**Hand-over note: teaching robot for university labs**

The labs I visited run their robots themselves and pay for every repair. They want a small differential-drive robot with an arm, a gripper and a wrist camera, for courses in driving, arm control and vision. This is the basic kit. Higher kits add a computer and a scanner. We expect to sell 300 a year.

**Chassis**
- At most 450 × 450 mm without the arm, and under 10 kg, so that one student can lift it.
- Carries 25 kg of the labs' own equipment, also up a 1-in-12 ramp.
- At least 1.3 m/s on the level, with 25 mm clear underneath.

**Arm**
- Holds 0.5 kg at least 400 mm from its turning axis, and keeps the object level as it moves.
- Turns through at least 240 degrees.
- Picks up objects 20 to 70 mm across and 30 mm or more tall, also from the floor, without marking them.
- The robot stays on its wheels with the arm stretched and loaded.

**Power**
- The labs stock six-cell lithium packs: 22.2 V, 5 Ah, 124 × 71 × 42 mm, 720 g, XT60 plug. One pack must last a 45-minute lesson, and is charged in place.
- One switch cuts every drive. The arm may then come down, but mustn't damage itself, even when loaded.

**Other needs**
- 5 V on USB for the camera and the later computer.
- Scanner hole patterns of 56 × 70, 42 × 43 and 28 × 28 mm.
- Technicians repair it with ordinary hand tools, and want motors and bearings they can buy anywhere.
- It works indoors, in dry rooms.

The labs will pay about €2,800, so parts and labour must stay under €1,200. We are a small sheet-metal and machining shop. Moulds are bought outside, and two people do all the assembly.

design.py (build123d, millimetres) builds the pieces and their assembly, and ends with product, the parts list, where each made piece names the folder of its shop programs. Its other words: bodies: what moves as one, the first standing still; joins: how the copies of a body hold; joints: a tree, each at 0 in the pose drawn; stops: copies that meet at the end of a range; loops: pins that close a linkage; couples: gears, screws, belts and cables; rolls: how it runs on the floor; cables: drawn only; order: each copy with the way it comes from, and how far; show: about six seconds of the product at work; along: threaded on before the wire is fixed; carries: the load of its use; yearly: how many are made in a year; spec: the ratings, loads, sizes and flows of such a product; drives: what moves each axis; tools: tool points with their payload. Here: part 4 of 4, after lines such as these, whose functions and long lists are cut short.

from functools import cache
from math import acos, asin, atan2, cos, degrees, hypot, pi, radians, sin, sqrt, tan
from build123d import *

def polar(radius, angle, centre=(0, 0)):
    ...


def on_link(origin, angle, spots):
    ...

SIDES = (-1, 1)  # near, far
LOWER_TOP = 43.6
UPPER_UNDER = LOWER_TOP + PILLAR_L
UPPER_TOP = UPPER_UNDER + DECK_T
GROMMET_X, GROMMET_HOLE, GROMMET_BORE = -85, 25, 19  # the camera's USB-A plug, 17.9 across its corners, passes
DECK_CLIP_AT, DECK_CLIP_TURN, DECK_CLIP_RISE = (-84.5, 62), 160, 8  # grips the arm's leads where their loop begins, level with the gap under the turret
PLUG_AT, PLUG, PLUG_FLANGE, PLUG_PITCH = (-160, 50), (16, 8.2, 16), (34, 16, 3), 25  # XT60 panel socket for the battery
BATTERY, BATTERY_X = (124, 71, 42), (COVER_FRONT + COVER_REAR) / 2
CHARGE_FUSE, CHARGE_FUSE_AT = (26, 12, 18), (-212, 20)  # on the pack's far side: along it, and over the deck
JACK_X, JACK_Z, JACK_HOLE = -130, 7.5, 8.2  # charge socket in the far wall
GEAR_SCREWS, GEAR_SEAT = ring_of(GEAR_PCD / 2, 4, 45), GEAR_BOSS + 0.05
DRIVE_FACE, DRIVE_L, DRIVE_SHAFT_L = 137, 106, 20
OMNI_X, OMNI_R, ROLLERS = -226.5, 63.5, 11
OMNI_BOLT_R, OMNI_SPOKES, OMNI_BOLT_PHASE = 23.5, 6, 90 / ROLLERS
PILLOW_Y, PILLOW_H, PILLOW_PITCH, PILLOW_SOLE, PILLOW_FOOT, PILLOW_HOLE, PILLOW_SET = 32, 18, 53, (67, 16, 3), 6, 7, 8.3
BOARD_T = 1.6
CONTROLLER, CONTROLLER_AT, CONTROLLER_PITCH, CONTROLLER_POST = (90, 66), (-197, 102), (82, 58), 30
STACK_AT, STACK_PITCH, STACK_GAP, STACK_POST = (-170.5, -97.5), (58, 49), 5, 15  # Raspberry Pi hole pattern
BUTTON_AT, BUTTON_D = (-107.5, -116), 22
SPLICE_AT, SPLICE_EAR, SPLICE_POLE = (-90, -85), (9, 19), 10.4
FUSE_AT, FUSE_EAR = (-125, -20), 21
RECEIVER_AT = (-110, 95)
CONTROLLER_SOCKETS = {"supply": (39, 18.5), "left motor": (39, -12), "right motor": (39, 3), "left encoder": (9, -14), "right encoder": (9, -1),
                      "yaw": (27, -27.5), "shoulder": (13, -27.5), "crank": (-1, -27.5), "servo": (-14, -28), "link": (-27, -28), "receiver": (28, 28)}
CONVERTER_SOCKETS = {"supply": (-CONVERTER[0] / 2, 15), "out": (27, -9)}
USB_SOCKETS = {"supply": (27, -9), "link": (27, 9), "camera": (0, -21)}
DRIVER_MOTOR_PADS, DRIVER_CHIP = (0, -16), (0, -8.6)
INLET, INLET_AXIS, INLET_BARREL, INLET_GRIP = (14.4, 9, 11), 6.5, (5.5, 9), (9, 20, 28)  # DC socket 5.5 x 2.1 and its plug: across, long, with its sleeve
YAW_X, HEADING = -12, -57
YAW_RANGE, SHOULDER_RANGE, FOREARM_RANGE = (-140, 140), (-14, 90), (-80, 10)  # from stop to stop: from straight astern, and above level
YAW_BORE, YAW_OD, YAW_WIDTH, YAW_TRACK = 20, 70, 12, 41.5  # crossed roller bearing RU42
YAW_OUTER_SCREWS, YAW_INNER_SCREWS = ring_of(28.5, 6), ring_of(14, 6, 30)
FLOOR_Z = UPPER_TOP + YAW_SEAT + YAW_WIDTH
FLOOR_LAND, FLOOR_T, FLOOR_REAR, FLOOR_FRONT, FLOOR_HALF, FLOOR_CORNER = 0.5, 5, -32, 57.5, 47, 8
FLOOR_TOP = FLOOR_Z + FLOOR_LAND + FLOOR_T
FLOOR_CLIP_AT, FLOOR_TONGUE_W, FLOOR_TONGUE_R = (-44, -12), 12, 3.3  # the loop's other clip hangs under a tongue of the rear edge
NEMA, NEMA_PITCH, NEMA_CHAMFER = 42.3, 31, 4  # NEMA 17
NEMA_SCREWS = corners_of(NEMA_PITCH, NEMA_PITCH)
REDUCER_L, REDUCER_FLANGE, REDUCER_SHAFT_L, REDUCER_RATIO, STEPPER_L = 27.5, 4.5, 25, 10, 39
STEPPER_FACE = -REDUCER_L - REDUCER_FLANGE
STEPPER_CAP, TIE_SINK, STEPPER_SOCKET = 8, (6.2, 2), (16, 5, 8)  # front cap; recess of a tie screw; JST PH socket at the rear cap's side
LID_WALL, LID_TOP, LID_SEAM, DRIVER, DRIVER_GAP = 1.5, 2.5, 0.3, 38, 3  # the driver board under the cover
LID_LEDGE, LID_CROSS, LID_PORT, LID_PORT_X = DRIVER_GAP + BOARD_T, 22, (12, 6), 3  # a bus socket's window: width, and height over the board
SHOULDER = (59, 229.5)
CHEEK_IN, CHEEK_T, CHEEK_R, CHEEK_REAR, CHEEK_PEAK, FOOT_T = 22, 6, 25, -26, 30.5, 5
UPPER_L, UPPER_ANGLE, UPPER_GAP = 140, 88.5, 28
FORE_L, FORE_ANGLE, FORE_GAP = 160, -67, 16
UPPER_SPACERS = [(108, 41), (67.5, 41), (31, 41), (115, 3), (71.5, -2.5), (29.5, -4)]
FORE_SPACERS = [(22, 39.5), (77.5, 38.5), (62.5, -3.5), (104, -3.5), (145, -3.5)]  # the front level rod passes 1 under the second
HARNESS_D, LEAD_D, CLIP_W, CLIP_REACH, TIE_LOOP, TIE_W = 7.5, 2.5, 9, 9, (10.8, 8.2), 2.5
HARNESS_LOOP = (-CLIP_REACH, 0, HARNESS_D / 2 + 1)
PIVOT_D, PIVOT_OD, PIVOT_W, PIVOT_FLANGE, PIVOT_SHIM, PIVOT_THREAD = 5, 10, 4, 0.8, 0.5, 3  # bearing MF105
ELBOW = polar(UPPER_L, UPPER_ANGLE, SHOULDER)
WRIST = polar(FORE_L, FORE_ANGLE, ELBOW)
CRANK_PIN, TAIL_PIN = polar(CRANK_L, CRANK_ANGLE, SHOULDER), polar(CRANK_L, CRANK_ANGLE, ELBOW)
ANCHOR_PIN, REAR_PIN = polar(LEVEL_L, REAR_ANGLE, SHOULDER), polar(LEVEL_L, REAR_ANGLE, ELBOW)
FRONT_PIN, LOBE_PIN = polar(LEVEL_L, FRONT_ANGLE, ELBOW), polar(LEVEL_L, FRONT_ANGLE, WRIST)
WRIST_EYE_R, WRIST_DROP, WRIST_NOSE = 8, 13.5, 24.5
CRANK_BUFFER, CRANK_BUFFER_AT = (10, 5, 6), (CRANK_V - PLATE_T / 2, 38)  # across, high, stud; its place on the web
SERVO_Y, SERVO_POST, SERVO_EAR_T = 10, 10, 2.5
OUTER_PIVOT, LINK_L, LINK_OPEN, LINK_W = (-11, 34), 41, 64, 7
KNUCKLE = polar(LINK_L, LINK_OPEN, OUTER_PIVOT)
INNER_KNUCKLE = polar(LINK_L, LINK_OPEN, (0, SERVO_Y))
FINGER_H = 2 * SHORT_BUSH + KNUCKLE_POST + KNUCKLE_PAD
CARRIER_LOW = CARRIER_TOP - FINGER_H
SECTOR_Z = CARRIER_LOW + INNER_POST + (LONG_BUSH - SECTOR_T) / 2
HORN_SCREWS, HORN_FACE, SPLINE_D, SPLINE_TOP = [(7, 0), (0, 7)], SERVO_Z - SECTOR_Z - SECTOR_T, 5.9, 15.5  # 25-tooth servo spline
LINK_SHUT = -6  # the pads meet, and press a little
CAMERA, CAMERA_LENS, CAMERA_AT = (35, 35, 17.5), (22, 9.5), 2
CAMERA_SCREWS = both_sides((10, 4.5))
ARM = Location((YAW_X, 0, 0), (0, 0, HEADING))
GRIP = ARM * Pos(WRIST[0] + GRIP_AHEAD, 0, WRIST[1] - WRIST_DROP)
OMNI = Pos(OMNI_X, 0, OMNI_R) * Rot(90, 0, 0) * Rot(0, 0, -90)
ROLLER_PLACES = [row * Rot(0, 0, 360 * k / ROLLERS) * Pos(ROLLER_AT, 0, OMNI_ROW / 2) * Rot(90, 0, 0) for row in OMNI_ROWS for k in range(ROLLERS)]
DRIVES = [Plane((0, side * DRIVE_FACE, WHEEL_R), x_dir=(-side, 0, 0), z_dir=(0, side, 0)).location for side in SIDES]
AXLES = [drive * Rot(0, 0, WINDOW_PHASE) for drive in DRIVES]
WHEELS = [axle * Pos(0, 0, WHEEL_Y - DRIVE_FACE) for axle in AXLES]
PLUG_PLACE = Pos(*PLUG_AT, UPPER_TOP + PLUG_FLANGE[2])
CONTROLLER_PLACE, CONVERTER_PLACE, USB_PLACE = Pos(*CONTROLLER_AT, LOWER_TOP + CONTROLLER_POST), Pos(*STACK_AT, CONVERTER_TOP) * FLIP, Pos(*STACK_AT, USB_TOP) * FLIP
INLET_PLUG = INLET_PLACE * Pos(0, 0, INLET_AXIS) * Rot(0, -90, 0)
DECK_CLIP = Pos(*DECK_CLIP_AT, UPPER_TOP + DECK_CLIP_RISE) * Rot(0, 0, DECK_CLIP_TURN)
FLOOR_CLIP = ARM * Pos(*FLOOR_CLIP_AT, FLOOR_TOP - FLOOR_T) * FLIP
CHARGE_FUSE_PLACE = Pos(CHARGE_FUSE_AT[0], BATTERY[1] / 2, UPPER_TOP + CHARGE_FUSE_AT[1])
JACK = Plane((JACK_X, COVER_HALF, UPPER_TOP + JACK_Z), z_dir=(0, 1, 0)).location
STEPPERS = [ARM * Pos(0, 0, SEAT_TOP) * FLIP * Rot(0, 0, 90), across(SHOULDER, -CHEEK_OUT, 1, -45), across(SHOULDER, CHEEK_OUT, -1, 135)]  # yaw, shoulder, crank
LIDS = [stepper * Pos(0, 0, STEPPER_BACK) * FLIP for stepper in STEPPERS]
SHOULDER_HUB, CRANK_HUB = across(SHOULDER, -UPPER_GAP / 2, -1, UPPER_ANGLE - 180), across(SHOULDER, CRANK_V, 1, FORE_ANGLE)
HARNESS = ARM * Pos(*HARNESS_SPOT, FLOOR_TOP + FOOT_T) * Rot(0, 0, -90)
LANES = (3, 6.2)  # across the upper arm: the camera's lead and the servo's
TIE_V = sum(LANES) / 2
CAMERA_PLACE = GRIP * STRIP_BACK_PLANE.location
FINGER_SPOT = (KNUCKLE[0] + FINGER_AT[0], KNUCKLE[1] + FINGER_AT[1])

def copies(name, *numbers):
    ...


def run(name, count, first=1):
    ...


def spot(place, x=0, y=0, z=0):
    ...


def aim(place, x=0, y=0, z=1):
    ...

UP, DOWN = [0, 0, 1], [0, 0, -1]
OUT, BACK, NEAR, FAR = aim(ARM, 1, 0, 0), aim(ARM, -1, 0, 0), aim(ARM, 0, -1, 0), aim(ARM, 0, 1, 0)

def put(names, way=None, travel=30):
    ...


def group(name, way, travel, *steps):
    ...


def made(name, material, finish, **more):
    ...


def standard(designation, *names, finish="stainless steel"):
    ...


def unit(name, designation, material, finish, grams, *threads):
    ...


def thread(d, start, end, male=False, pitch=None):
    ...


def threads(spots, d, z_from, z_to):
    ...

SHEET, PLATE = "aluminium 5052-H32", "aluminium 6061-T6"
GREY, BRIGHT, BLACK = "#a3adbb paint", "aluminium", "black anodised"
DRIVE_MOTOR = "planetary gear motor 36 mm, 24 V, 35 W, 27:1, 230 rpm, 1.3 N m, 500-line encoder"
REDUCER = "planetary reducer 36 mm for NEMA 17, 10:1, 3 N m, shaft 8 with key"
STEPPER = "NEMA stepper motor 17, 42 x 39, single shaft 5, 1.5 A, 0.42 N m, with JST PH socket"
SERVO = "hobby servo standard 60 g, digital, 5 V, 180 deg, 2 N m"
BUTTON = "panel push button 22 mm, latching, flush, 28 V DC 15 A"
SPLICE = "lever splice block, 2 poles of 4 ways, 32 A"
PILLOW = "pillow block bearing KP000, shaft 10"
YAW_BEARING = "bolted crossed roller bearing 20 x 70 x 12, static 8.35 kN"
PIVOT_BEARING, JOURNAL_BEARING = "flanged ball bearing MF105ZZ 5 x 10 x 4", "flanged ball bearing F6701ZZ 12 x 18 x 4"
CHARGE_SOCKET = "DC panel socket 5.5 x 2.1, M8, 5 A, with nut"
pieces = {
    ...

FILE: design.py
    **made("Gripper frame", PLATE, BLACK), **made("Outer link", SHEET, BLACK), **made("Finger carrier", SHEET, BLACK), **made("Driving link", "aluminium 7075-T6", BLACK), **made("Driven link", "aluminium 7075-T6", BLACK),
    **made("Finger", "TPU", "#9fe3ee plastic"), **made("Finger pad", "silicone", "#d8242e rubber"),
    **standard("ISO4762 M5x14", "Pillar screw"), **standard("ISO4762 M5x20", "Pillow bolt"), **standard("ISO4762 M4x6", "Cover bolt"), **standard("ISO4762 M4x12", "Bracket bolt"), **standard("ISO4762 M4x14", "Base bolt"),
    **standard("ISO4762 M3x8", "Stepper screw", "Seat screw"), **standard("ISO4762 M3x14", "Yaw bearing screw"), **standard("ISO4762 M3x30", "Omni bolt"),
    **standard("ISO4762 M3x45", "Motor cover screw", finish="blackened steel"),
    **standard("ISO7380 M2.5x5", "Camera screw"), **standard("ISO7380 M2.5x8", "Stack screw"), **standard("ISO7380 M2.5x16", "Stack top screw"),
    **standard("ISO7380 M3x6", "Hood screw", "Wrist screw", "Servo screw", "Horn screw"),
    **standard("ISO7380 M3x8", "Controller screw", "Drive motor screw", "Yaw hub screw", "Floor screw", "Hub screw", "Upper screw", "Forearm screw", "Anchor screw", "Spline screw"),
    **standard("ISO7380 M3x10", "Foot screw", "Web screw", "Adapter screw"), **standard("ISO7380 M3x12", "Wheel screw", "Reducer screw", "Terminal bolt", "Floor clip screw"),
    **standard("ISO7380 M3x16", "Frame bolt", "Inner bolt", "Idler bolt"), **standard("ISO7380 M3x20", "Hinge bolt", "Clip screw"), **standard("ISO7380 M3x25", "Carrier bolt", "Buffer screw"),
    **standard("ISO7380 M4x16", "Far base bolt"),
    **standard("ISO4026 M3x3", "Pillow set screw", "Yaw set screw", finish="blackened steel"), **standard("ISO4026 M4x6", "Coupling set screw", "Omni set screw", "Hub set screw", finish="blackened steel"),  # class 45H
    **standard("ISO10511 M3", "Terminal nut", "Clip nut", "Omni nut", "Frame nut", "Hinge nut", "Idler nut", "Inner nut", "Carrier nut"),
    **standard("ISO10511 M4", "Bracket nut", "Base nut"), **standard("ISO7040 M5", "Pillow nut"),
    **standard("ISO7089 M3", "Wrist washer"), **standard("ISO7089 M4", "Base washer"), **standard("ISO7089 M5", "Pillar washer", "Pillow washer"), **standard("CLINCH M3", "Hood nut"), **standard("CLINCH M4", "Cover nut"),
    **standard("MAGNET 6x2.5", "Encoder magnet", finish="nickel"),  # magnetised across its diameter, which the name can't say
    **unit("Spring washer", "spring lock washer M5, DIN 127 B, 5.1 x 9.2 x 1.2", "zinc steel", "zinc steel", 0.4),
    **unit("Roller pin", "hardened dowel pin 3 m6 x 26, steel, ISO 8734", "hardened steel", "steel", 1.4),
    **unit("Turret dowel", "hardened dowel pin 3 m6 x 8, steel, ISO 8734", "hardened steel", "steel", 0.4), **unit("Stop pin", "hardened dowel pin 4 m6 x 14, steel, ISO 8734", "hardened steel", "steel", 1.4),
    **unit("Crank buffer", "rubber bump stop 10 x 5, 70 Shore A, on a steel stud M3 x 6", "rubber NR", "black rubber", 0.9, thread(3, (0, 0, 0), (0, 0, -CRANK_BUFFER[2]), True)),
    **unit("Shoulder buffer", "rubber sleeve 5.8 x 12 x 12, 90 Shore A", "rubber NBR", "black rubber", 1.3), **unit("Elbow buffer", "rubber sleeve 4.8 x 8 x 6, 90 Shore A", "rubber NBR", "black rubber", 0.2),
    **unit("Heat pad", "self-adhesive thermal pad 10 x 6 x 1.5, 3 W/m K", "silicone", "light grey rubber", 0.2), **unit("Battery pad", "self-adhesive foam pad 60 x 30 x 12", "foam", "black foam", 2),
    **unit("Pivot screw", "low-head shoulder screw 5 x 4.5, M3", "stainless steel 304", "stainless steel", 1.1, thread(PIVOT_THREAD, (0, 0, -4.5), (0, 0, -7.5), True)),
    **unit("Pivot shim", "shim ring 5 x 7 x 0.5, steel", "steel", "steel", 0.1),
    **unit("Upper spacer", "aluminium round spacer M3 x 28, threaded, outside 5", "aluminium", BRIGHT, 1, thread(3, (0, 0, 0), (0, 0, UPPER_GAP))),
    **unit("Forearm spacer", "aluminium round spacer M3 x 16, threaded, outside 5", "aluminium", BRIGHT, 0.6, thread(3, (0, 0, 0), (0, 0, FORE_GAP))),
    **unit("Servo post", "aluminium round spacer M3 x 10, threaded, outside 6", "aluminium", BLACK, 0.6, thread(3, (0, 0, 0), (0, 0, SERVO_POST))),
    **unit("Omni spacer", "aluminium round spacer M3 x 12, plain, outside 6", "aluminium", BLACK, 0.7), **unit("Clip spacer", "aluminium round spacer M3 x 8, plain, outside 6", "aluminium", BRIGHT, 0.4),
    **unit("Driver spacer", "aluminium round spacer M3 x 5, plain, outside 6", "aluminium", BRIGHT, 0.3), **unit("Stack spacer", "round spacer M2.5 x 5, bore 2.7, outside 5, nylon", "PA6", "white plastic", 0.1),
    **unit("Stack post", "hexagon standoff M2.5 x 15, female-female, 5 across flats, nylon", "PA6", "black plastic", 0.3, thread(2.5, (0, 0, 0), (0, 0, STACK_POST))),
    **unit("Controller post", "brass board pillar M3, 30 long, tapped through", "brass", "brass", 5, thread(3, (0, 0, 0), (0, 0, CONTROLLER_POST))),
    **unit("Grommet", "rubber grommet for a 25 mm hole, 25 x 19, 3 mm panel", "rubber", "black rubber", 1.9),
    **unit("Harness clip", "nylon P-clip for a 7.5 mm bundle", "PA6", "black plastic", 0.4),
    "Cable tie": {"bought": "cable tie 2.5 x 100, nylon, 80 N", "material": "PA6", "finish": "black plastic", "grams": 0.2, "flexible": True},
    **unit("Battery socket", "XT60 panel socket, 2 poles, 30 A", "PA6", "yellow plastic", 5), **unit("Battery plug", "XT60 cable plug, 2 poles, 30 A", "PA6", "yellow plastic", 3),
    **unit("Battery", "lithium battery pack 22.2 V 5 Ah, 20 A, with protection board and thermistor", "lithium cells in pvc", "black plastic", 720),
    "Battery strap": {"bought": "hook-and-loop band 20 mm", "material": "fabric webbing", "finish": "black fabric", "grams": 5, "flexible": True},
    **unit("Charge socket", CHARGE_SOCKET, "nickel brass", "nickel", 4, thread(8, (0, 0, 0), (0, 0, -8), True, 1)), **unit("Charge socket nut", CHARGE_SOCKET, "nickel brass", "nickel", 0.6, thread(8, (0, 0, 0), (0, 0, 2), False, 1)),
    **unit("Power button", BUTTON, "stainless steel 304", "stainless steel", 25, thread(BUTTON_D, (0, 0, 0), (0, 0, -16), True, 1)), **unit("Power button cap", BUTTON, "stainless steel 304", "stainless steel", 4.8),
    **unit("Power button contacts", BUTTON, "PA6", "black plastic", 5), **unit("Power button nut", BUTTON, "nickel brass", "nickel", 5, thread(BUTTON_D, (0, 0, 0), (0, 0, 3), False, 1)),
    **unit("Splice block", SPLICE, "PA6", "light grey plastic", 26), **unit("Splice plus levers", SPLICE, "PA6", "#e8642c plastic", 1.5), **unit("Splice minus levers", SPLICE, "PA6", "#3c8fe0 plastic", 1.5),
    **unit("Charge fuse", "in-line mini blade fuse holder with 3 A fuse, 32 V", "PA6", "black plastic", 6),
    **unit("Supply socket", "DC board socket 5.5 x 2.1, 24 V 3 A", "PBT-GF30", "black plastic", 2), **unit("Supply plug", "moulded DC plug 5.5 x 2.1 with leads, 24 V 3 A", "PVC", "white plastic", 4),
    **unit("Fuse holder", "blade fuse holder with 15 A fuse, 32 V", "PA6", "black plastic", 14), **unit("Radio receiver", "2.4 GHz remote-control receiver, 5 V", "ABS", "black plastic", 12),
    **unit("Drive motor", DRIVE_MOTOR, "steel and zinc", "black paint", 410, *threads(GEAR_SCREWS, 3, 0, -7)), **unit("Drive motor shaft", DRIVE_MOTOR, "steel C45", "steel", 12),
    **unit("Pillow block", PILLOW, "zinc", "#8a8c8e paint", 52), **unit("Pillow insert", PILLOW, "bearing steel", "steel", 14, thread(3, (8, 0, PILLOW_SET), (5, 0, PILLOW_SET))),
    **unit("Yaw bearing outer ring", YAW_BEARING, "bearing steel", "blackened steel", 205), **unit("Yaw bearing inner ring", YAW_BEARING, "bearing steel", "ground steel", 85, *threads(YAW_INNER_SCREWS, 3, YAW_WIDTH, 0)),
    **unit("Reducer housing", REDUCER, "steel and aluminium", "steel", 125, *threads(GEAR_SCREWS, 3, 0, -7)), **unit("Reducer output", REDUCER, "hardened steel", "steel", 58), **unit("Reducer sun", REDUCER, "hardened steel", "steel", 2),
    **unit("Stepper stator", STEPPER, "steel and copper", "black paint", 215, *threads(NEMA_SCREWS, 3, STEPPER_FACE, STEPPER_FACE - STEPPER_CAP)),
    **unit("Stepper rotor", STEPPER, "steel", "steel", 65),
    **unit("Pivot outer ring", PIVOT_BEARING, "bearing steel", "steel", 1), **unit("Pivot inner ring", PIVOT_BEARING, "bearing steel", "steel", 0.4),
    **unit("Shoulder bearing outer ring", JOURNAL_BEARING, "bearing steel", "steel", 2.4), **unit("Shoulder bearing inner ring", JOURNAL_BEARING, "bearing steel", "steel", 1),
    **unit("Servo", SERVO, "pa6, glass-filled", "black plastic", 58),
    **unit("Servo output", SERVO, "brass", "brass", 1.5, thread(3, (0, 0, SPLINE_TOP), (0, 0, 9))),
    **unit("Servo horn", "disc servo horn 20 mm, 25-tooth spline, M3 on a 14 mm circle", "aluminium", BLACK, 3, *threads([(x, -y) for x, y in HORN_SCREWS], 3, HORN_FACE, HORN_FACE - 3.5)),
    **unit("Camera", "USB camera 1080p in a 35 mm case with two M2.5 brass inserts, 5 V 1 W", "ABS", "black plastic", 30, *threads(CAMERA_SCREWS, 2.5, 0, 5)),
}


def stepper_case(n):
    return [*[f"{name}-{n}" for name in ("Reducer housing", "Stepper stator", "Driver board", "Motor cover", "Heat pad")], *[c for name in ("Stepper screw", "Driver spacer", "Motor cover screw") for c in run(name, 4, 4 * n - 3)]]


def riding(*numbers):
    """What a shoulder screw clamps to the link that it is screwed into."""
    return [c for name in ("Pivot screw", "Pivot shim", "Pivot inner ring") for c in copies(name, *numbers)]


def pivot_bearings(*numbers):
    return [c for name in ("Pivot outer ring", "Pivot inner ring") for c in copies(name, *numbers)]


SIDE_NAMES, AXIS_NAMES = ("near", "far"), ("yaw", "shoulder", "crank")
WHEEL_NAMES = ("left wheel", "right wheel")
LINK_NAMES = [f"{side} {level} link" for level in ("top", "bottom") for side in SIDE_NAMES]

bodies = {
    "chassis": ["Lower deck-1"],
    "button": ["Power button cap-1"],
    **{name: [*[f"{piece}-{n}" for piece in ("Drive motor shaft", "Wheel coupling", "Rim", "Tyre", "Hub cap")], *run("Coupling set screw", 2, 2 * n - 1),
              *run("Wheel sleeve", 3, 3 * n - 2), *run("Wheel screw", 3, 3 * n - 2)] for n, name in enumerate(WHEEL_NAMES, 1)},
    "omni wheel": [*run("Omni side plate", 4), *run("Omni core plate", 2), *run("Roller pin", 2 * ROLLERS), *run("Omni spacer", OMNI_SPOKES), *run("Omni bolt", OMNI_SPOKES), *run("Omni nut", OMNI_SPOKES),
                   "Omni hub-1", "Omni set screw-1", "Omni shaft-1", *run("Pillow insert", 2), *run("Pillow set screw", 2)],
    **{f"roller {n}": [f"Omni roller-{n}", f"Roller core-{n}"] for n in range(1, 2 * ROLLERS + 1)},
    "turret": ["Turret floor-1", "Yaw bearing inner ring-1", *run("Floor screw", 6), "Motor seat-1", *run("Seat screw", 8), "Near cheek-1", "Far cheek-1", *run("Foot screw", 6), "Harness clip-1", "Cross web-1", *run("Web screw", 4),
               *run("Reducer screw", 8), *stepper_case(1), *stepper_case(2), *stepper_case(3), "Rod anchor-1", *run("Anchor screw", 2), "Pivot outer ring-3", *run("Turret dowel", 4), "Stop pin-3", "Crank buffer-1",
               "Buffer post-1", "Shoulder buffer-1", "Buffer screw-1", "Harness clip-3", "Floor clip screw-1", "Clip nut-2"],
    **{f"{name} rotor": [f"Stepper rotor-{n}", f"Reducer sun-{n}", f"Encoder magnet-{n}"] for n, name in enumerate(AXIS_NAMES, 1)},
    "upper arm": ["Near upper plate-1", "Far upper plate-1", "Shoulder hub-1", "Reducer output-2", "Hub set screw-1", *run("Hub screw", 4), *run("Upper spacer", 6), *run("Upper screw", 14), *run("Elbow buffer", 2), *copies("Cable tie", 1, 4),
                  "Shoulder bearing outer ring-1", "Elbow pin-1", *run("Inner sleeve", 2), *run("Outer sleeve", 2), *run("Pivot shim", 2, 7), *copies("Pivot inner ring", 7, 8, 9)],
    "crank": ["Crank-1", "Crank hub-1", "Reducer output-3", "Hub set screw-2", *run("Hub screw", 4, 5), "Shoulder bearing inner ring-1", *riding(2)],
    "drive rod": ["Drive rod-1", "Pivot outer ring-2", *riding(1)],
    "forearm": [*run("Forearm plate", 2), *run("Forearm spacer", 5), *run("Forearm screw", 10), *run("Cable tie", 2, 2), *copies("Pivot outer ring", 1, 8, 9, 10, 11)],
    "rear level rod": ["Rear level rod-1", *riding(3, 4)],
    "rocker": ["Rocker-1", *copies("Pivot outer ring", 4, 5, 7)],
    "front level rod": ["Front level rod-1", *riding(5, 6)],
    "wrist": ["Wrist plate-1", "Wrist pin-1", "Wrist sleeve-1", *run("Wrist washer", 2), *run("Wrist screw", 2), "Pivot outer ring-6", *copies("Pivot inner ring", 10, 11), "Tool adapter-1", *run("Adapter screw", 2), "Camera bracket-1", "Camera-1", *run("Camera screw", 2),
              "Gripper frame-1", *run("Frame bolt", 2), *run("Frame nut", 2), "Servo-1", *run("Servo post", 4), *run("Servo screw", 8), *run("Short bush", 2), "Horn bush-1", *run("Hinge spacer", 2), *run("Hinge bolt", 2), *run("Hinge nut", 2),
              "Idler spacer-1", "Idler bolt-1", "Idler nut-1"],
    "driving link": ["Driving link-1", "Servo output-1", "Servo horn-1", "Spline screw-1", *run("Horn screw", 2)],
    "driven link": ["Driven link-1"],
    **{name: [f"Outer link-{n}"] for n, name in enumerate(LINK_NAMES, 1)},
    **{f"{side} finger": [*[f"{piece}-{n}" for piece in ("Finger", "Finger pad", "Knuckle spacer", "Knuckle pad", "Inner spacer", "Inner bolt", "Inner nut")], *copies("Finger carrier", n, n + 2), *copies("Finger sleeve", n, n + 2),
                          *copies("Carrier bolt", n, n + 2, n + 4), *copies("Carrier nut", n, n + 2, n + 4)] for n, side in enumerate(SIDE_NAMES, 1)},
}

PIVOT_SEATS = ["Forearm plate-1", "Drive rod-1", "Rod anchor-1", "Rocker-1", "Rocker-1", "Wrist plate-1", "Rocker-1", "Forearm plate-1", "Forearm plate-2", "Forearm plate-1", "Forearm plate-2"]
# Screws in tapped metal and all set screws go in with medium threadlocker, which is not listed as a join
# The wheel screws have a nylon patch instead, as threadlocker cracks the rims' ABS. The pivot bearings are pressed in with retaining compound.
joins = [
    *[[f"Pivot outer ring-{n}", seat, "press"] for n, seat in enumerate(PIVOT_SEATS, 1)],
    ["Shoulder bearing outer ring-1", "Far upper plate-1", "press"], ["Shoulder bearing inner ring-1", "Crank hub-1", "press"], ["Tool adapter-1", "Wrist plate-1", "clamp"],
    ["Servo horn-1", "Servo output-1", "press"],  # it slides onto a 25-tooth spline, and the spline screw holds it
    ["Battery plug-1", "Battery socket-1", "press"], ["Supply plug-1", "Supply socket-1", "press"],  # sprung contacts hold these plugs, and a hand pulls them out
    ["Supply socket-1", "Converter board-1", "solder"], ["Horn bush-1", "Gripper frame-1", "press"],
    ["Shoulder buffer-1", "Buffer post-1", "press"], *[[buffer, "Upper spacer-4", "press"] for buffer in run("Elbow buffer", 2)],
    *[[pin, "Base plate-1", "press"] for pin in run("Stop pin", 2)], *[[pin, "Turret floor-1", "press"] for pin in ["Stop pin-3", *run("Turret dowel", 4)]],
    *[[f"Omni roller-{n}", f"Roller core-{n}", "overmould"] for n in range(1, 2 * ROLLERS + 1)],
    *[[f"Heat pad-{n}", f"Motor cover-{n}", "glue"] for n in (1, 2, 3)], *[[pad, "Battery cover-1", "glue"] for pad in run("Battery pad", 2)],  # self-adhesive
    *[[nut, "Upper deck-1", "press"] for nut in run("Hood nut", 4) + run("Cover nut", 4)], ["Grommet-1", "Upper deck-1", "snap"],
    *[join for n in (1, 2) for join in ([f"Tyre-{n}", f"Rim-{n}", "glue"], [f"Hub cap-{n}", f"Rim-{n}", "press"], [f"Finger pad-{n}", f"Finger-{n}", "snap"])],
    *[[f"Reducer sun-{n}", f"Stepper rotor-{n}", "press"] for n in (1, 2, 3)],  # the reducer's own collar clamps the motor's shaft
    *[[f"Encoder magnet-{n}", f"Stepper rotor-{n}", "glue"] for n in (1, 2, 3)],
    ["Radio receiver-1", "Lower deck-1", "glue"], ["Charge fuse-1", "Battery-1", "glue"],  # by foam tape
    *[[strap, other, "tie"] for strap in run("Battery strap", 2) for other in ("Battery-1", "Upper deck-1")],  # closed by hook and loop
    *[[tie, spacer, "tie"] for tie, spacer in zip(run("Cable tie", 4), ["Upper spacer-5", *run("Forearm spacer", 2, 3), "Upper spacer-6"])],
]


def hinge(name, on, moves, at, axis, limits=None, **more):
    return {"name": name, "type": "hinge", "on": on, "moves": moves, "at": at, "axis": axis, **({"range": limits} if limits else {}), **more}


def pin(point):
    return spot(ARM, point[0], 0, point[1])


def knuckle(side, point):
    return spot(GRIP, point[0], side * point[1], SECTOR_Z)


YAW_TRAVEL, SHOULDER_TRAVEL, CRANK_TRAVEL = [[limit - pose for limit in limits] for limits, pose in ((YAW_RANGE, HEADING), (SHOULDER_RANGE, UPPER_ANGLE), (FOREARM_RANGE, FORE_ANGLE))]
# With both links on their buffers the gripper's lowest bolt heads are 5.6 mm over the floor; landing with the rated load takes 2.5 of that. The controller halts 1 degree short of the metal stops.
# The controller also keeps the angle between upper arm and forearm within 24 to 140 degrees; a degree further either way, the forearm's plates meet the elbow's buffers.
# A range can't say that: "after" gives a setting of the other drive at which the whole range is free
joints = [
    {"name": "power", "type": "slide", "on": "chassis", "moves": "button", "at": [*BUTTON_AT, UPPER_TOP], "axis": DOWN, "range": [0, 3], "holds_by": ["Power button cap-1", "Power button-1"]},
    *[hinge(name, "chassis", name, spot(wheel), [0, 1, 0]) for name, wheel in zip(WHEEL_NAMES, WHEELS)],
    hinge("omni wheel", "chassis", "omni wheel", spot(OMNI), [0, 1, 0]),
    *[hinge(f"roller {n}", "omni wheel", f"roller {n}", spot(place), aim(place)) for n, place in enumerate(ROLLER_PLACES, 1)],
    hinge("yaw", "chassis", "turret", spot(ARM, z=FLOOR_Z), UP, YAW_TRAVEL),
    hinge("shoulder", "turret", "upper arm", pin(SHOULDER), NEAR, SHOULDER_TRAVEL, after={"crank": 0}),
    hinge("crank", "turret", "crank", pin(SHOULDER), NEAR, CRANK_TRAVEL, after={"shoulder": -25}),
    *[hinge(f"{name} rotor", "turret", f"{name} rotor", spot(place, z=STEPPER_FACE), axis) for name, place, axis in zip(AXIS_NAMES, STEPPERS, (DOWN, NEAR, NEAR))],
    hinge("elbow", "upper arm", "forearm", pin(ELBOW), NEAR), hinge("drive rod", "crank", "drive rod", pin(CRANK_PIN), NEAR),
    hinge("rocker", "upper arm", "rocker", pin(ELBOW), NEAR), hinge("rear level rod", "turret", "rear level rod", pin(ANCHOR_PIN), NEAR),
    hinge("wrist", "forearm", "wrist", pin(WRIST), NEAR), hinge("front level rod", "rocker", "front level rod", pin(FRONT_PIN), NEAR),
    hinge("grip", "wrist", "driving link", knuckle(1, (0, SERVO_Y)), DOWN, [0, LINK_OPEN - LINK_SHUT]), hinge("driven link", "wrist", "driven link", knuckle(-1, (0, SERVO_Y)), DOWN),
    *[hinge(f"{name} finger", link, f"{name} finger", knuckle(side, INNER_KNUCKLE), UP) for name, link, side in zip(SIDE_NAMES, ("driven link", "driving link"), SIDES)],
    *[hinge(name, "wrist", name, knuckle(side, OUTER_PIVOT), UP) for name, side in zip(LINK_NAMES, SIDES * 2)],
]
stops = [
    {"joint": joint, "at": at, "between": pair} for joint, travel, *pairs in (
        ("yaw", YAW_TRAVEL, ["Stop pin-3", "Stop pin-1"], ["Stop pin-3", "Stop pin-2"]),
        ("shoulder", SHOULDER_TRAVEL, ["Far upper plate-1", "Shoulder buffer-1"], ["Upper spacer-3", "Rod anchor-1"]),
        ("crank", CRANK_TRAVEL, ["Crank-1", "Crank buffer-1"], ["Crank-1", "Cross web-1"]),
    ) for at, pair in zip(travel, pairs)
]
loops = [
    {"between": ["drive rod", "forearm"], "at": pin(TAIL_PIN), "axis": NEAR},
    {"between": ["rear level rod", "rocker"], "at": pin(REAR_PIN), "axis": NEAR},
    {"between": ["front level rod", "wrist"], "at": pin(LOBE_PIN), "axis": NEAR},
    *[{"between": [name, f"{finger} finger"], "at": knuckle(side, KNUCKLE), "axis": UP} for name, finger, side in zip(LINK_NAMES, SIDE_NAMES * 2, SIDES * 2)],
]
couples = [
    *[{"follows": f"{name} rotor", "drive": name, "ratio": REDUCER_RATIO, "between": [f"Reducer sun-{n}", f"Reducer output-{n}"], "unit": True} for n, name in enumerate(AXIS_NAMES, 1)],
    {"follows": "driven link", "drive": "grip", "ratio": -1, "between": ["Driven link-1", "Driving link-1"]},
]


def drive_steps(n):
    way = aim(DRIVES[n - 1])
    return group(f"drive {n}", UP, 60,
                 put([f"Drive motor-{n}", f"Drive motor shaft-{n}"]), put(f"Motor bracket-{n}", way, 60), put(run("Drive motor screw", 4, 4 * n - 3), way),
                 put(f"Wheel coupling-{n}", way), put(run("Coupling set screw", 2, 2 * n - 1), aim(AXLES[n - 1], 1, 0, 0), 12))


def wheel_steps(n):
    way = aim(DRIVES[n - 1])
    return [*group(f"wheel {n}", way, 60, put(f"Rim-{n}"), put(f"Tyre-{n}", [-v for v in way], 50), put(run("Wheel sleeve", 3, 3 * n - 2), way, 40)),
            put(run("Wheel screw", 3, 3 * n - 2), way, 40), put(f"Hub cap-{n}", way, 15)]


def omni_row_steps(row):
    """One row is stacked on the far row's outer plate, or on the spacers."""
    lower, upper = (f"Omni side plate-{n}" for n in ((1, 2), (4, 3))[row])
    first = row * ROLLERS + 1
    rollers = [step for n in range(first, first + ROLLERS) for step in group(f"roller {n}", [0, -1, 0], 25, put(f"Roller core-{n}"), *[put(f"{name}-{n}", aim(ROLLER_PLACES[n - 1]), 28) for name in ("Omni roller", "Roller pin")])]
    return [put(lower, None if row else [0, -1, 0], 30), put(f"Omni core plate-{row + 1}", [0, -1, 0]), *rollers, put(upper, [0, -1, 0])]


def stepper_steps(n):
    front, back = aim(STEPPERS[n - 1]), aim(LIDS[n - 1])
    return [put([f"Reducer housing-{n}", f"Reducer output-{n}", f"Reducer sun-{n}"]), put([f"Stepper stator-{n}", f"Stepper rotor-{n}"], back, 20), put(run("Stepper screw", 4, 4 * n - 3), front, 20),
            put(f"Encoder magnet-{n}", back, 10), put(run("Driver spacer", 4, 4 * n - 3), back, 10), put(f"Driver board-{n}", back, 10),
            *group(f"motor cover {n}", back, 20, put(f"Motor cover-{n}"), put(f"Heat pad-{n}", front, 15)), put(run("Motor cover screw", 4, 4 * n - 3), back, 50)]


def screwed_pivot(n, link, way):
    """A shim, the link, and the shoulder screw from the other side."""
    return [put(f"Pivot shim-{n}", way, 10), put(link, way, 15), put(f"Pivot screw-{n}", [-v for v in way], 15)]


omni_steps = [
    *omni_row_steps(1), put("Omni hub-1", [0, -1, 0], 40), put(run("Omni spacer", OMNI_SPOKES), [0, -1, 0]), *omni_row_steps(0),
    put(run("Omni bolt", OMNI_SPOKES), [0, -1, 0], 40), put(run("Omni nut", OMNI_SPOKES), [0, 1, 0], 15), put("Omni shaft-1", [0, -1, 0], 90), put("Omni set screw-1", UP, 8),
    *[step for n, side in enumerate(SIDES, 1) for step in (put([f"Pillow block-{n}", f"Pillow insert-{n}"], [0, side, 0]), put(f"Pillow set screw-{n}", UP, 15))],
]
link_steps = [
    put("Near upper plate-1"), put("Shoulder hub-1", FAR), put(run("Hub screw", 4), NEAR),
    put([*run("Upper spacer", 6), "Elbow pin-1"], FAR), put(run("Upper screw", 7), NEAR), put("Outer sleeve-1", FAR), put("Elbow buffer-1", FAR),
    *group("near forearm", FAR, 50,
           put("Forearm plate-1"), put(pivot_bearings(1), NEAR, 10), *[put(pivot_bearings(n), FAR, 10) for n in (8, 10)], put(run("Forearm spacer", 5), FAR), put(run("Forearm screw", 5), NEAR), put("Pivot shim-1", FAR, 10),
           *group("drive rod", FAR, 30, put("Drive rod-1"), put(pivot_bearings(2), NEAR, 10), put("Pivot shim-2", FAR, 10),
                  *group("crank", FAR, 20, put("Crank-1"), put("Crank hub-1", FAR, 10), put(run("Hub screw", 4, 5), NEAR, 15)), put("Pivot screw-2", NEAR, 15)),
           put("Pivot screw-1", NEAR, 15)),
    put("Inner sleeve-1", FAR), put("Pivot shim-7", FAR),
    *group("levelling", FAR, 50,
           put("Rocker-1"), *[put(pivot_bearings(n), NEAR, 10) for n in (4, 5)], put(pivot_bearings(7), FAR, 10), *screwed_pivot(4, "Rear level rod-1", FAR), *screwed_pivot(5, "Front level rod-1", FAR), put("Pivot shim-3", FAR, 10),
           *group("anchor", FAR, 20, put("Rod anchor-1"), put(pivot_bearings(3), FAR, 10)), put("Pivot screw-3", FAR, 15), put("Pivot shim-6", NEAR, 10),
           *group("wrist", NEAR, 30, put("Wrist plate-1"), put(pivot_bearings(6), NEAR, 10), put("Wrist pin-1", NEAR, 20), put("Wrist sleeve-1", FAR, 15), put("Tool adapter-1", DOWN, 15), put(run("Adapter screw", 2), NEAR, 15)), put("Pivot screw-6", NEAR, 15)),
    put("Pivot shim-8", FAR), put("Inner sleeve-2", FAR),
    *group("far forearm", FAR, 30, put("Forearm plate-2"), *[put(pivot_bearings(n), NEAR, 10) for n in (9, 11)]),
    put([*run("Forearm screw", 5, 6), "Wrist washer-2"], FAR), put("Wrist screw-2", FAR), put("Wrist washer-1", NEAR), put("Wrist screw-1", NEAR), put("Outer sleeve-2", FAR), put("Elbow buffer-2", FAR, 10),
    *group("far upper plate", FAR, 30, put("Far upper plate-1"), put(["Shoulder bearing outer ring-1", "Shoulder bearing inner ring-1"], NEAR, 10)), put(run("Upper screw", 7, 8), FAR),
    *group("cross web", DOWN, 45, put("Cross web-1"), put("Crank buffer-1", OUT, 10)), put(run("Anchor screw", 2), FAR),
    *group("near cheek", NEAR, 40, *stepper_steps(2), put("Near cheek-1", FAR, 50), put(run("Reducer screw", 4), FAR)), put(run("Web screw", 2), NEAR, 15),
    *group("far cheek", FAR, 40, *stepper_steps(3), put("Far cheek-1", NEAR, 50), put(run("Reducer screw", 4, 5), NEAR)), put(run("Web screw", 2, 3), FAR, 15),
    *group("shoulder buffer", BACK, 30, put("Buffer post-1"), put("Shoulder buffer-1", FAR, 15)), put("Buffer screw-1", FAR, 26),
    put("Hub set screw-1", aim(SHOULDER_HUB, 1, 0, 0), 12), put("Hub set screw-2", aim(CRANK_HUB, 1, 0, 0), 12),
]
base_steps = [
    put("Base plate-1"), put(run("Stop pin", 2), UP, 15), put("Yaw hub-1", DOWN), put(run("Yaw hub screw", 4), DOWN, 15),
    put(["Yaw bearing outer ring-1", "Yaw bearing inner ring-1"], UP, 25), put(run("Yaw bearing screw", 6), UP),
    *group("turret floor", UP, 30, put("Turret floor-1"), put(["Stop pin-3", *run("Turret dowel", 4)], UP, 20), put("Floor clip screw-1", UP, 15), put("Harness clip-3", DOWN, 15), put("Clip nut-2", DOWN, 15)),
    put(run("Floor screw", 6), UP),
    *group("yaw motor", UP, 50, *stepper_steps(1), put("Motor seat-1", DOWN, 40), put(run("Seat screw", 4), DOWN)),
    put(run("Seat screw", 4, 5), UP, 15), put("Yaw set screw-1", BACK, 35),
]


def jaw_steps(n):
    """The bolts stand in the lower carrier and link, and every spacer is dropped over its bolt."""
    return group(f"jaw {n}", DOWN, 35,
                 put(f"Finger carrier-{n}"), put([*copies("Carrier bolt", n, n + 2, n + 4), f"Inner bolt-{n}"], DOWN, 35), put([f"Knuckle pad-{n}", f"Inner spacer-{n}"], UP),
                 *group(f"finger {n}", UP, 30, put(f"Finger-{n}"), put(f"Finger pad-{n}", OUT, 60), put(copies("Finger sleeve", n, n + 2), UP)),
                 put(f"Outer link-{n + 2}", UP), put(f"Knuckle spacer-{n}", UP), put(f"Hinge bolt-{n}", DOWN), put(f"Hinge spacer-{n}", UP))


gripper_steps = [
    put("Gripper frame-1"), put("Horn bush-1", DOWN, 10), put(run("Servo post", 4), UP), put(run("Servo screw", 4), DOWN), put("Idler bolt-1", UP), put("Idler spacer-1", DOWN),
    *group("toothed links", DOWN, 30, put("Servo horn-1"), put("Driving link-1", DOWN), put(run("Horn screw", 2), DOWN), put("Driven link-1", DOWN)), put("Idler nut-1", DOWN),
    put(["Servo-1", "Servo output-1"], UP), put("Spline screw-1", DOWN), put(run("Servo screw", 4, 5), UP, 35),
    *jaw_steps(1), *jaw_steps(2), put(run("Inner nut", 2), UP), put(run("Short bush", 2), UP, 10), put(run("Outer link", 2), UP, 9), put(run("Hinge nut", 2), UP, 7),
    put(run("Finger carrier", 2, 3), UP), put(run("Carrier nut", 6), UP),
]

upper_deck_steps = [
    put("Upper deck-1"), put(run("Hood nut", 4) + run("Cover nut", 4), DOWN, 10), put("Grommet-1", UP, 10), put("Clip spacer-1", UP, 15), put("Harness clip-2", UP, 15), put("Clip screw-1", UP, 25), put("Clip nut-1", DOWN, 15),
    put("Battery socket-1", UP, 20), put(run("Terminal bolt", 2, 4), UP, 20), put(run("Terminal nut", 2, 4), DOWN, 15), put(["Power button-1", "Power button contacts-1", "Power button cap-1"], UP, 50), put("Power button nut-1", DOWN, 45),
    put(run("Stack top screw", 4), UP), put(run("Stack spacer", 4), DOWN), *group("converter", DOWN, 30, put("Converter board-1"), put("Supply socket-1", DOWN, 15)),
    put(run("Stack post", 4), DOWN), put("USB board-1", DOWN), put(run("Stack screw", 4), DOWN), put("Supply plug-1", [-1, 0, 0], 15),
    *group("arm base", UP, 20, *base_steps), put(run("Base washer", 2), UP, 10), put(run("Base bolt", 2) + run("Far base bolt", 2), UP, 40), put(run("Base nut", 4), DOWN),
    put(run("Pillar", 6), DOWN), put(run("Pillar washer", 6, 7), UP, 10), put(run("Spring washer", 6, 7), UP, 10), put(run("Pillar screw", 6, 7), UP, 16),
]
battery_steps = [
    put("Battery-1", UP, 60), {"put": run("Battery strap", 2), "in_place": "threaded"}, put("Battery plug-1", UP, 15), put("Charge fuse-1", [0, 1, 0], 15),
    *group("battery cover", UP, 60, put("Battery cover-1"), put(run("Battery pad", 2), DOWN, 35), put("Charge socket-1", [0, 1, 0], 20), put("Charge socket nut-1", [0, -1, 0], 20)), put(run("Cover bolt", 4), UP, 16),
]
order = [
    put("Lower deck-1"), *drive_steps(1), *drive_steps(2), put(run("Bracket bolt", 8), UP), put(run("Bracket nut", 8), DOWN, 10),
    put(run("Pillow shim", 2), UP), *group("omni wheel", UP, 70, *omni_steps), put(run("Pillow washer", 4), UP), put(run("Pillow bolt", 4), UP), put(run("Pillow nut", 4), DOWN, 15),
    put(run("Controller post", 4), UP), put(run("Controller screw", 4), DOWN, 15), put("Controller board-1", UP), put(run("Controller screw", 4, 5), UP),
    put(["Splice block-1", "Splice plus levers-1", "Splice minus levers-1"], UP), put(["Fuse holder-1", "Radio receiver-1"], UP), put(run("Terminal bolt", 3), UP), put(run("Terminal nut", 3), DOWN, 10),
    *group("upper deck", UP, 100, *upper_deck_steps), put(run("Pillar washer", 6), DOWN, 10), put(run("Spring washer", 6), DOWN, 10), put(run("Pillar screw", 6), DOWN, 16),
    *battery_steps, put("Hood-1", UP, 60), put(run("Hood screw", 4), UP, 15), *wheel_steps(1), *wheel_steps(2),
    *group("links", UP, 120, *link_steps), put("Harness clip-1", FAR, 20), put(run("Foot screw", 6), UP, 15),
    *group("gripper", OUT, 40, *gripper_steps),
    *group("camera", UP, 60, put("Camera bracket-1"), put(run("Frame bolt", 2), UP, 20), put("Camera-1", aim(CAMERA_PLACE, 1, 0, 0), 40), put(run("Camera screw", 2), aim(CAMERA_PLACE, z=-1), 10)),
    put(run("Frame nut", 2), DOWN, 15),
    {"put": run("Cable tie", 4), "in_place": "tied"},
]


# Electrics
# 22.2 V, 15 A: battery (own protection and thermistor) > XT60 plug > fuse 15 A > power button > splice block. The button cuts every drive.
#   splice block > controller board, 10 A: two H-bridges of 6 A, set to 3.6 A > JST VH plugs of 10 A > drive motors (2.1 A rated, 3.6 A peak);
#   three fused bus sockets, 1 A each, latching Micro-Fit, which no signal plug (JST XH) enters > four cores of 26 AWG > driver boards > a short lead with a JST PH plug of 2 A > steppers, 1.5 A a phase.
#   splice block > DC plug > converter board, 1 A.
# Charging, 25.2 V 2 A: charge socket > fuse 3 A, on the pack > the pack's protected charge input. The small plugs of the leads are not drawn
# 5 V, 3 A, from the controller's step-down converter: servo (2 A peak), radio receiver, and the 3.3 V regulator for logic and wheel encoders.
# 5 V, 3 A, from the converter board: USB board, camera, and the computer of the higher kits.
# Signals: wheel encoders > controller, in a four-core lead beside each motor's own; each stepper's magnet > the encoder chip of its driver board > CAN, in its bus lead;
#   controller > servo (pulses); receiver > controller; controller <> USB board (serial); camera > USB board. The controller's slide switch disables the motors only.
# There are no holding brakes. Without power a relay on each driver board drops and shorts both windings: they damp the joint with up to 1.1 N m, and the gearing drags with 0.25 more.
#   So the arm sinks at 70 degrees a second at most with the rated load, and lands on the shoulder's buffer with about 60 N.
#   Turned toward the hood it meets the chassis first, which still lacks its rubber. The wheels still lack their brakes.
# A rotor's encoder repeats every 36 degrees of its joint, so the arm homes at each start, slowly and at half current: shoulder and crank rise together
#   until each stalls on its metal stop, and then the turret turns to a stop pin. The encoders see the stall, and give the zero within that turn.
# With the arm out astern, the controller keeps the base's acceleration under 0.5 m/s2, and its speed under 0.1 m/s, at which even locked wheels can't tip it.


def lead(d, colour, *runs):
    """A cable through runs of (body, point, point, ...); it leaves each end straight."""
    stops = [(body, Vector(*point)) for body, *points in runs for point in points]
    ways = [(b - a).normalized() for (_, a), (_, b) in zip(stops, stops[1:])]
    ways = [ways[0], *[(a + b).normalized() for a, b in zip(ways, ways[1:])], ways[-1]]
    return {"d": d, "finish": f"{colour} rubber", "through": [[body, [round(v, 2) for v in point], [round(v, 3) for v in way]] for (body, point), way in zip(stops, ways)]}


def socket(board, at, rise=10):
    """The mouth of an upright socket, and a point over it."""
    return [spot(board, *at, BOARD_T + 7), spot(board, *at, BOARD_T + 7 + rise)]


def terminal(at):
    """The mouth of the converter's screw terminal, and a point before it."""
    return [spot(CONVERTER_PLACE, at[0] + out, at[1], BOARD_T + 4) for out in (3, 11)]


def splice(way, end):
    """Ways 0 to 3 are minus, 4 to 7 plus; end is the block's front (-1) or rear (1)."""
    return [[SPLICE_AT[0] + end * x, SPLICE_AT[1] + 5.2 * (way - 3.5), LOWER_TOP + 5] for x in (11, 22)]


def turret(*points):
    return [spot(ARM, *point) for point in points]


def along_link(origin, angle, *points):
    return [spot(ARM, u, v, z) for (u, z), (*_, v) in zip(on_link(origin, angle, [point[:2] for point in points]), points)]


def bus_socket(n, side):
    return [spot(LIDS[n], side * x, -side * LID_PORT_X, DRIVER_GAP + BOARD_T + 2.3) for x in (NEMA / 2 + 8, NEMA / 2)]


def phase_lead(lid):
    """From the driver's pads, out through the notch in the cover's skirt, and back into the motor's socket."""
    side, low = -NEMA / 2, -STEPPER_SOCKET[2] / 2
    return [spot(lid, 0, y, z) for y, z in ((DRIVER_MOTOR_PADS[1], DRIVER_GAP), (DRIVER_MOTOR_PADS[1] - 2, 1.6), (side - 1, 1.6), (side - 7, 1.6), (side - 10, low / 3), (side - 7, low), (side, low))]


def through_clip(clip, *along):
    return [spot(clip, HARNESS_LOOP[0], y, HARNESS_LOOP[2]) for y in along]


# The yaw loop rolls in one level plane, between the base plate's bolt heads and the turret floor. From the deck's clip it swings out on the far side, turns back,
# and winds round the yaw bearing to the clip under the floor. Its 310 mm bend no tighter than 22.5, three diameters, from stop to stop
LOOP_Z = UPPER_TOP + DECK_CLIP_RISE + HARNESS_LOOP[2]
YAW_LOOP = [("chassis", *through_clip(DECK_CLIP, CLIP_W / 2, -CLIP_W / 2), *[(x, y, LOOP_Z) for x, y in ((-62, 105), (-40, 144), (-22, 157), (-1, 160), (20, 152), (32, 133), (33, 112), (24, 91), (9, 75))]),
            ("turret", (-18.5, 56.5, LOOP_Z + 0.5), *through_clip(FLOOR_CLIP, -CLIP_W / 2, CLIP_W / 2))]


def yaw_loop(k):
    """The k-th of five leads rises through the grommet and runs through the loop's sleeve; then it turns up over the floor's tongue, and goes round to the far foot's clip."""
    rise = [(GROMMET_X + x, y, z) for x, y, z in ((-12, 9, 102), (0, 0, UPPER_UNDER - 8), (0, 0, UPPER_UNDER + 2), (0, 4, LOOP_Z - 4), (0, 14, LOOP_Z), (1.5, 34, LOOP_Z))]
    u, v, low, high = FLOOR_CLIP_AT[0] - CLIP_REACH, FLOOR_CLIP_AT[1] - CLIP_W / 2, FLOOR_TOP - FLOOR_T - HARNESS_LOOP[2], FLOOR_TOP + FOOT_T + HARNESS_LOOP[2]
    turn = [(u, *polar((high - low) / 2, angle, (v - 2, (low + high) / 2))) for angle in (240, 180, 120)]
    onward = [*turret(*turn, (u, v + 2, high), (u + 1, 20, high), (u + 9, 39, high), (u + 28, 47, high)), *through_clip(HARNESS, -CLIP_W / 2, CLIP_W / 2)]
    middle = [(body, Vector(*point)) for body, *points in [("chassis", *rise), *YAW_LOOP, ("turret", *onward)] for point in points]
    (a, b), side, runs = polar(LEAD_D / 2 / sin(radians(36)), 72 * k), Vector(1, 0, 0), []
    for (_, before), (body, point), (_, after) in zip([middle[0], *middle], middle, [*middle[1:], middle[-1]]):
        way = ((after - point) / max((after - point).length, 1) + (point - before) / max((point - before).length, 1)).normalized()
        side = (side - way * side.dot(way)).normalized()
        runs.append((body, point + side * a + way.cross(side) * b))
    return runs


def arm_lane(v):
    """Round the front of the shoulder, where lowering the arm only slackens it; up the upper arm's front bar, over the elbow pin, down the forearm and over the wrist pin."""
    tied = [(x + step, y - 4.1, v) for x, y in UPPER_SPACERS[:3:-1] for step in (-8, 8)]
    return [("turret", *turret((52, v + 8, 176), (68, v, 198))),
            ("upper arm", *along_link(SHOULDER, UPPER_ANGLE, (2, -16, v), *tied, (102, -2, v), (116, -2.5, v), (130, 5, v), (UPPER_L + 1, 9.5, v))),
            ("forearm", *along_link(ELBOW, FORE_ANGLE, (-9.5, 0, v), (0, 9.5, v), (20, 3, v), *[(x + step, 0.6, v - TIE_V) for x, _ in FORE_SPACERS[2:4] for step in (-8, 8)], (138, 1.5, v), (FORE_L - 2, 10, v))),
            ("wrist", spot(GRIP, -34, v + 1, WRIST_DROP + 4))]


def controller(name, rise=10):
    return socket(CONTROLLER_PLACE, CONTROLLER_SOCKETS[name], rise)


def supply_pole(pole):
    x, y = CONTROLLER_SOCKETS["supply"]
    return [spot(CONTROLLER_PLACE, x + out, y + 2.5 * pole, BOARD_T + 4) for out in (12, 3)]


def charge_fuse_end(end):
    return [spot(CHARGE_FUSE_PLACE, end * (CHARGE_FUSE[0] / 2 + out), CHARGE_FUSE[1] / 2, 6) for out in (0, 5)]


def inlet_tail(pole):
    return [spot(INLET_PLUG, 0, -pole, INLET_GRIP[2] + out) for out in (6, 0)]


BATTERY_SIDE, BUTTON_TABS, PLUG_POLES = BATTERY[1] / 2, UPPER_TOP - 37, (3.6, -3.6)
battery_leads = [[spot(PLUG_PLACE, x, y, z) for y, z in ((BATTERY_SIDE - PLUG_AT[1], 28), (BATTERY_SIDE - PLUG_AT[1] + 3, 28), (0, 14), (0, PLUG[2] / 2))] for x in PLUG_POLES]
socket_tabs = [[spot(PLUG_PLACE, x, 0, -PLUG[2] - z) for z in (0, 6)] for x in PLUG_POLES]
fuse_posts = [[(FUSE_AT[0] + x, FUSE_AT[1] + y, LOWER_TOP + 7) for x in (7, 16)] for y in (8, -8)]  # at its side: the fuse pulls out upward
button_tabs = [[(BUTTON_AT[0] + x, BUTTON_AT[1] + 4, BUTTON_TABS - z) for z in (0, 6)] for x in (-4.5, 4.5)]
cables = [
    *[lead(3, colour, ("chassis", *points)) for colour, points in zip(("red", "black"), battery_leads)],
    lead(3, "red", ("chassis", *socket_tabs[0], (-136, 30, 88), (-104, 6, 64), *fuse_posts[0][::-1])),
    lead(3, "black", ("chassis", *socket_tabs[1], (-156, 10, 80), (-156, -50, 54), (-138, -96, 49), *splice(0, -1)[::-1])),
    lead(3, "red", ("chassis", *fuse_posts[1], (-102, -42, 66), (-114, -72, 82), (-118, -98, 80), *button_tabs[0][::-1])),
    lead(3, "red", ("chassis", *button_tabs[1], (-106, -92, 74), (-124, -72, 62), *splice(7, -1)[::-1])),
    lead(3, "black", ("chassis", spot(JACK, z=-13), spot(JACK, z=-17), *[(x, y, UPPER_TOP + z) for x, y, z in ((JACK_X - 2, 46, 18), (JACK_X - 10, 57, 26), (-172, 59, 26))], *charge_fuse_end(1)[::-1])),
    lead(3, "black", ("chassis", *charge_fuse_end(-1), *[spot(CHARGE_FUSE_PLACE, -CHARGE_FUSE[0] / 2 - 9, y, 6) for y in (2, 0)])),
    lead(2.5, "red", ("chassis", *splice(6, -1), (-140, -58, 48), (-146, 0, 47), (-142, 70, 52), (-134, 112, 72), *supply_pole(1))),
    lead(2.5, "black", ("chassis", *splice(1, -1), (-146, -80, 47), (-151, 0, 47), (-146, 70, 50), (-138, 108, 70), *supply_pole(-1))),
    lead(1.8, "red", ("chassis", *splice(5, -1), (-150, -82, 56), (-200, -101, 52), (-226, -109, 76), (-239, -111, 106), *inlet_tail(1))),
    lead(1.8, "black", ("chassis", *splice(2, -1), (-150, -92, 53), (-201, -105, 50), (-228, -112, 75), (-240, -114, 105), *inlet_tail(-1))),
    lead(3, "black", ("chassis", *terminal(CONVERTER_SOCKETS["out"]), (-123, -80, 106), (-132, -80, 87), *socket(USB_PLACE, USB_SOCKETS["supply"], 4)[::-1])),
    lead(2.5, "black", ("chassis", *controller("link"), (-205, 84, 108), (-172, 60, 104), (-152, 10, 90), (-152, -70, 76), *socket(USB_PLACE, USB_SOCKETS["link"])[::-1])),
    lead(2.5, "black", ("chassis", *controller("receiver"), (-150, 130, 100), (-120, 128, 74), (RECEIVER_AT[0], RECEIVER_AT[1] + 22, LOWER_TOP + 6), (RECEIVER_AT[0], RECEIVER_AT[1] + 16, LOWER_TOP + 6))),
    lead(4, "black", ("chassis", *controller("left motor", 8), (-135, 72, 96), (-90, 22, 82), (-50, -30, 84), *[spot(DRIVES[0], -x, 22, 7 - DRIVE_L) for x in (22, 10)])),
    lead(4, "black", ("chassis", *controller("right motor", 8), (-135, 98, 98), (-80, 66, 86), *[spot(DRIVES[1], x, 22, 7 - DRIVE_L) for x in (30, 10)])),
    lead(3, "black", ("chassis", *controller("left encoder"), (-165, 84, 103), (-135, 70, 101), (-90, 22, 87), (-50, -30, 89), *[spot(DRIVES[0], -x, 26.5, 7 - DRIVE_L) for x in (22, 10)])),
    lead(3, "black", ("chassis", *controller("right encoder"), (-165, 100, 104), (-135, 96, 103), (-80, 66, 91), *[spot(DRIVES[1], x, 26.5, 7 - DRIVE_L) for x in (30, 10)])),
    lead(LEAD_D, "black", ("chassis", *controller("yaw"), (-140, 50, 106)), *yaw_loop(1), ("turret", *turret((26, 46, 174), (27, 44, 187), (16, 40, 204), (5, 40, 227)), *bus_socket(0, -1))),
    lead(LEAD_D, "black", ("chassis", *controller("shoulder"), (-150, 56, 111)), *yaw_loop(2),
         ("turret", *turret((35, 44, 177), (45, 30, 182), (46, 12, 180), (46, -8, 179), (47, -24, 183), (56, -45, 194), (66, -62, 197), (76, -78, 201), (83, -90, 203), (82, -101, 205)), *bus_socket(1, 1))),
    lead(LEAD_D, "black", ("chassis", *controller("crank"), (-158, 64, 116)), *yaw_loop(0), ("turret", *turret((36, 54, 174), (56, 60, 192), (74, 77, 203), (86, 90, 206), (86, 101, 208)), *bus_socket(2, -1))),
    *[lead(1.5, "black", ("turret", *phase_lead(lid))) for lid in LIDS],  # four wires of 0.25 mm2, side by side
    {**lead(HARNESS_D, "black", *YAW_LOOP), "finish": "black fabric"},  # a braided sleeve round the five leads, gripped by both clips
    lead(LEAD_D, "black", ("chassis", *controller("servo"), (-190, 78, 116), (-150, 62, 121)), *yaw_loop(4), ("turret", *turret((34, 45, 168), (44, 30, 171))), *arm_lane(LANES[1]),
         ("wrist", *[spot(GRIP, *point) for point in ((-24, 12, 24), (-17, 33, 28), (-11, 36, 31), (-5, 34, 34), (-1, 29, 35), (0, 20.2, 35))])),  # this bow pays out as the forearm rises
    lead(LEAD_D, "black", ("chassis", *[spot(USB_PLACE, USB_SOCKETS["camera"][0], USB_SOCKETS["camera"][1] - y, BOARD_T + 3.5) for y in (0, 22)], (-146, -28, 106)), *yaw_loop(3),
         ("turret", *turret((32, 40, 171), (42, 28, 174))), *arm_lane(LANES[0]),
         ("wrist", *[spot(GRIP, *point) for point in ((-20, 7, 20), (-13, 11, 32), (-9, 18, 52), (-7, 27, 70))], *[spot(CAMERA_PLACE, CAMERA_AT + 8, -CAMERA[1] / 2 - y, 11) for y in (5, 0)])),
]
FINGER_TIP = spot(GRIP, FINGER_SPOT[0] + 45, 0, CARRIER_LOW + FINGER_H / 2)

product = {
    "name": "Differential-drive robot with a parallel-linkage arm",
    "yearly": 300,
    "pieces": pieces,
    "bodies": bodies,
    "joins": joins,
    "joints": joints,
    "stops": stops,
    "loops": loops,
    "couples": couples,
    "drives": [
        *[{"joint": name, "by": [f"Drive motor-{n}", f"Drive motor shaft-{n}"], "rated": 1.3, "peak": 2.2, "speed": 1380} for n, name in enumerate(WHEEL_NAMES, 1)],
        # The level rods take the tool's moment to the turret, so shoulder and crank each hold 1.3 N m at most
        *[{"joint": name, "by": [f"Stepper stator-{n}", f"Stepper rotor-{n}"], "rated": 3, "peak": 3.7, "speed": 90} for n, name in enumerate(AXIS_NAMES, 1)],
        {"joint": "grip", "by": ["Servo-1", "Servo output-1"], "rated": 0.65, "peak": 2, "speed": 300},
    ],
    "tools": [{"on": "Gripper frame-1", "at": FINGER_TIP, "payload_kg": 0.5}],
    "rolls": {"along": [1, 0, 0], "wheels": [["left wheel", "Tyre-1"], ["right wheel", "Tyre-2"], ["omni wheel", *run("Omni roller", 2 * ROLLERS)]]},
    "cables": cables,
    "order": order,
    "carries": [{"on": ["Upper deck-1"], "newtons": 245}],
    "spec": {"grams": 9000, "volts": 22.2, "watts": 130},
    "show": [
        {"move": {"roll": 150, "yaw": -HEADING}, "seconds": 1.3},
        {"move": {"shoulder": -101, "crank": -11}, "seconds": 1.4},
        {"move": {"grip": 55}, "seconds": 0.6},
        {"move": {"shoulder": -15, "crank": 60}, "seconds": 1.1},
        {"move": {"roll": 0, "yaw": 140}, "seconds": 1.3},
        {"move": {"shoulder": -45, "crank": 20, "grip": 0}, "seconds": 1},
    ],
}
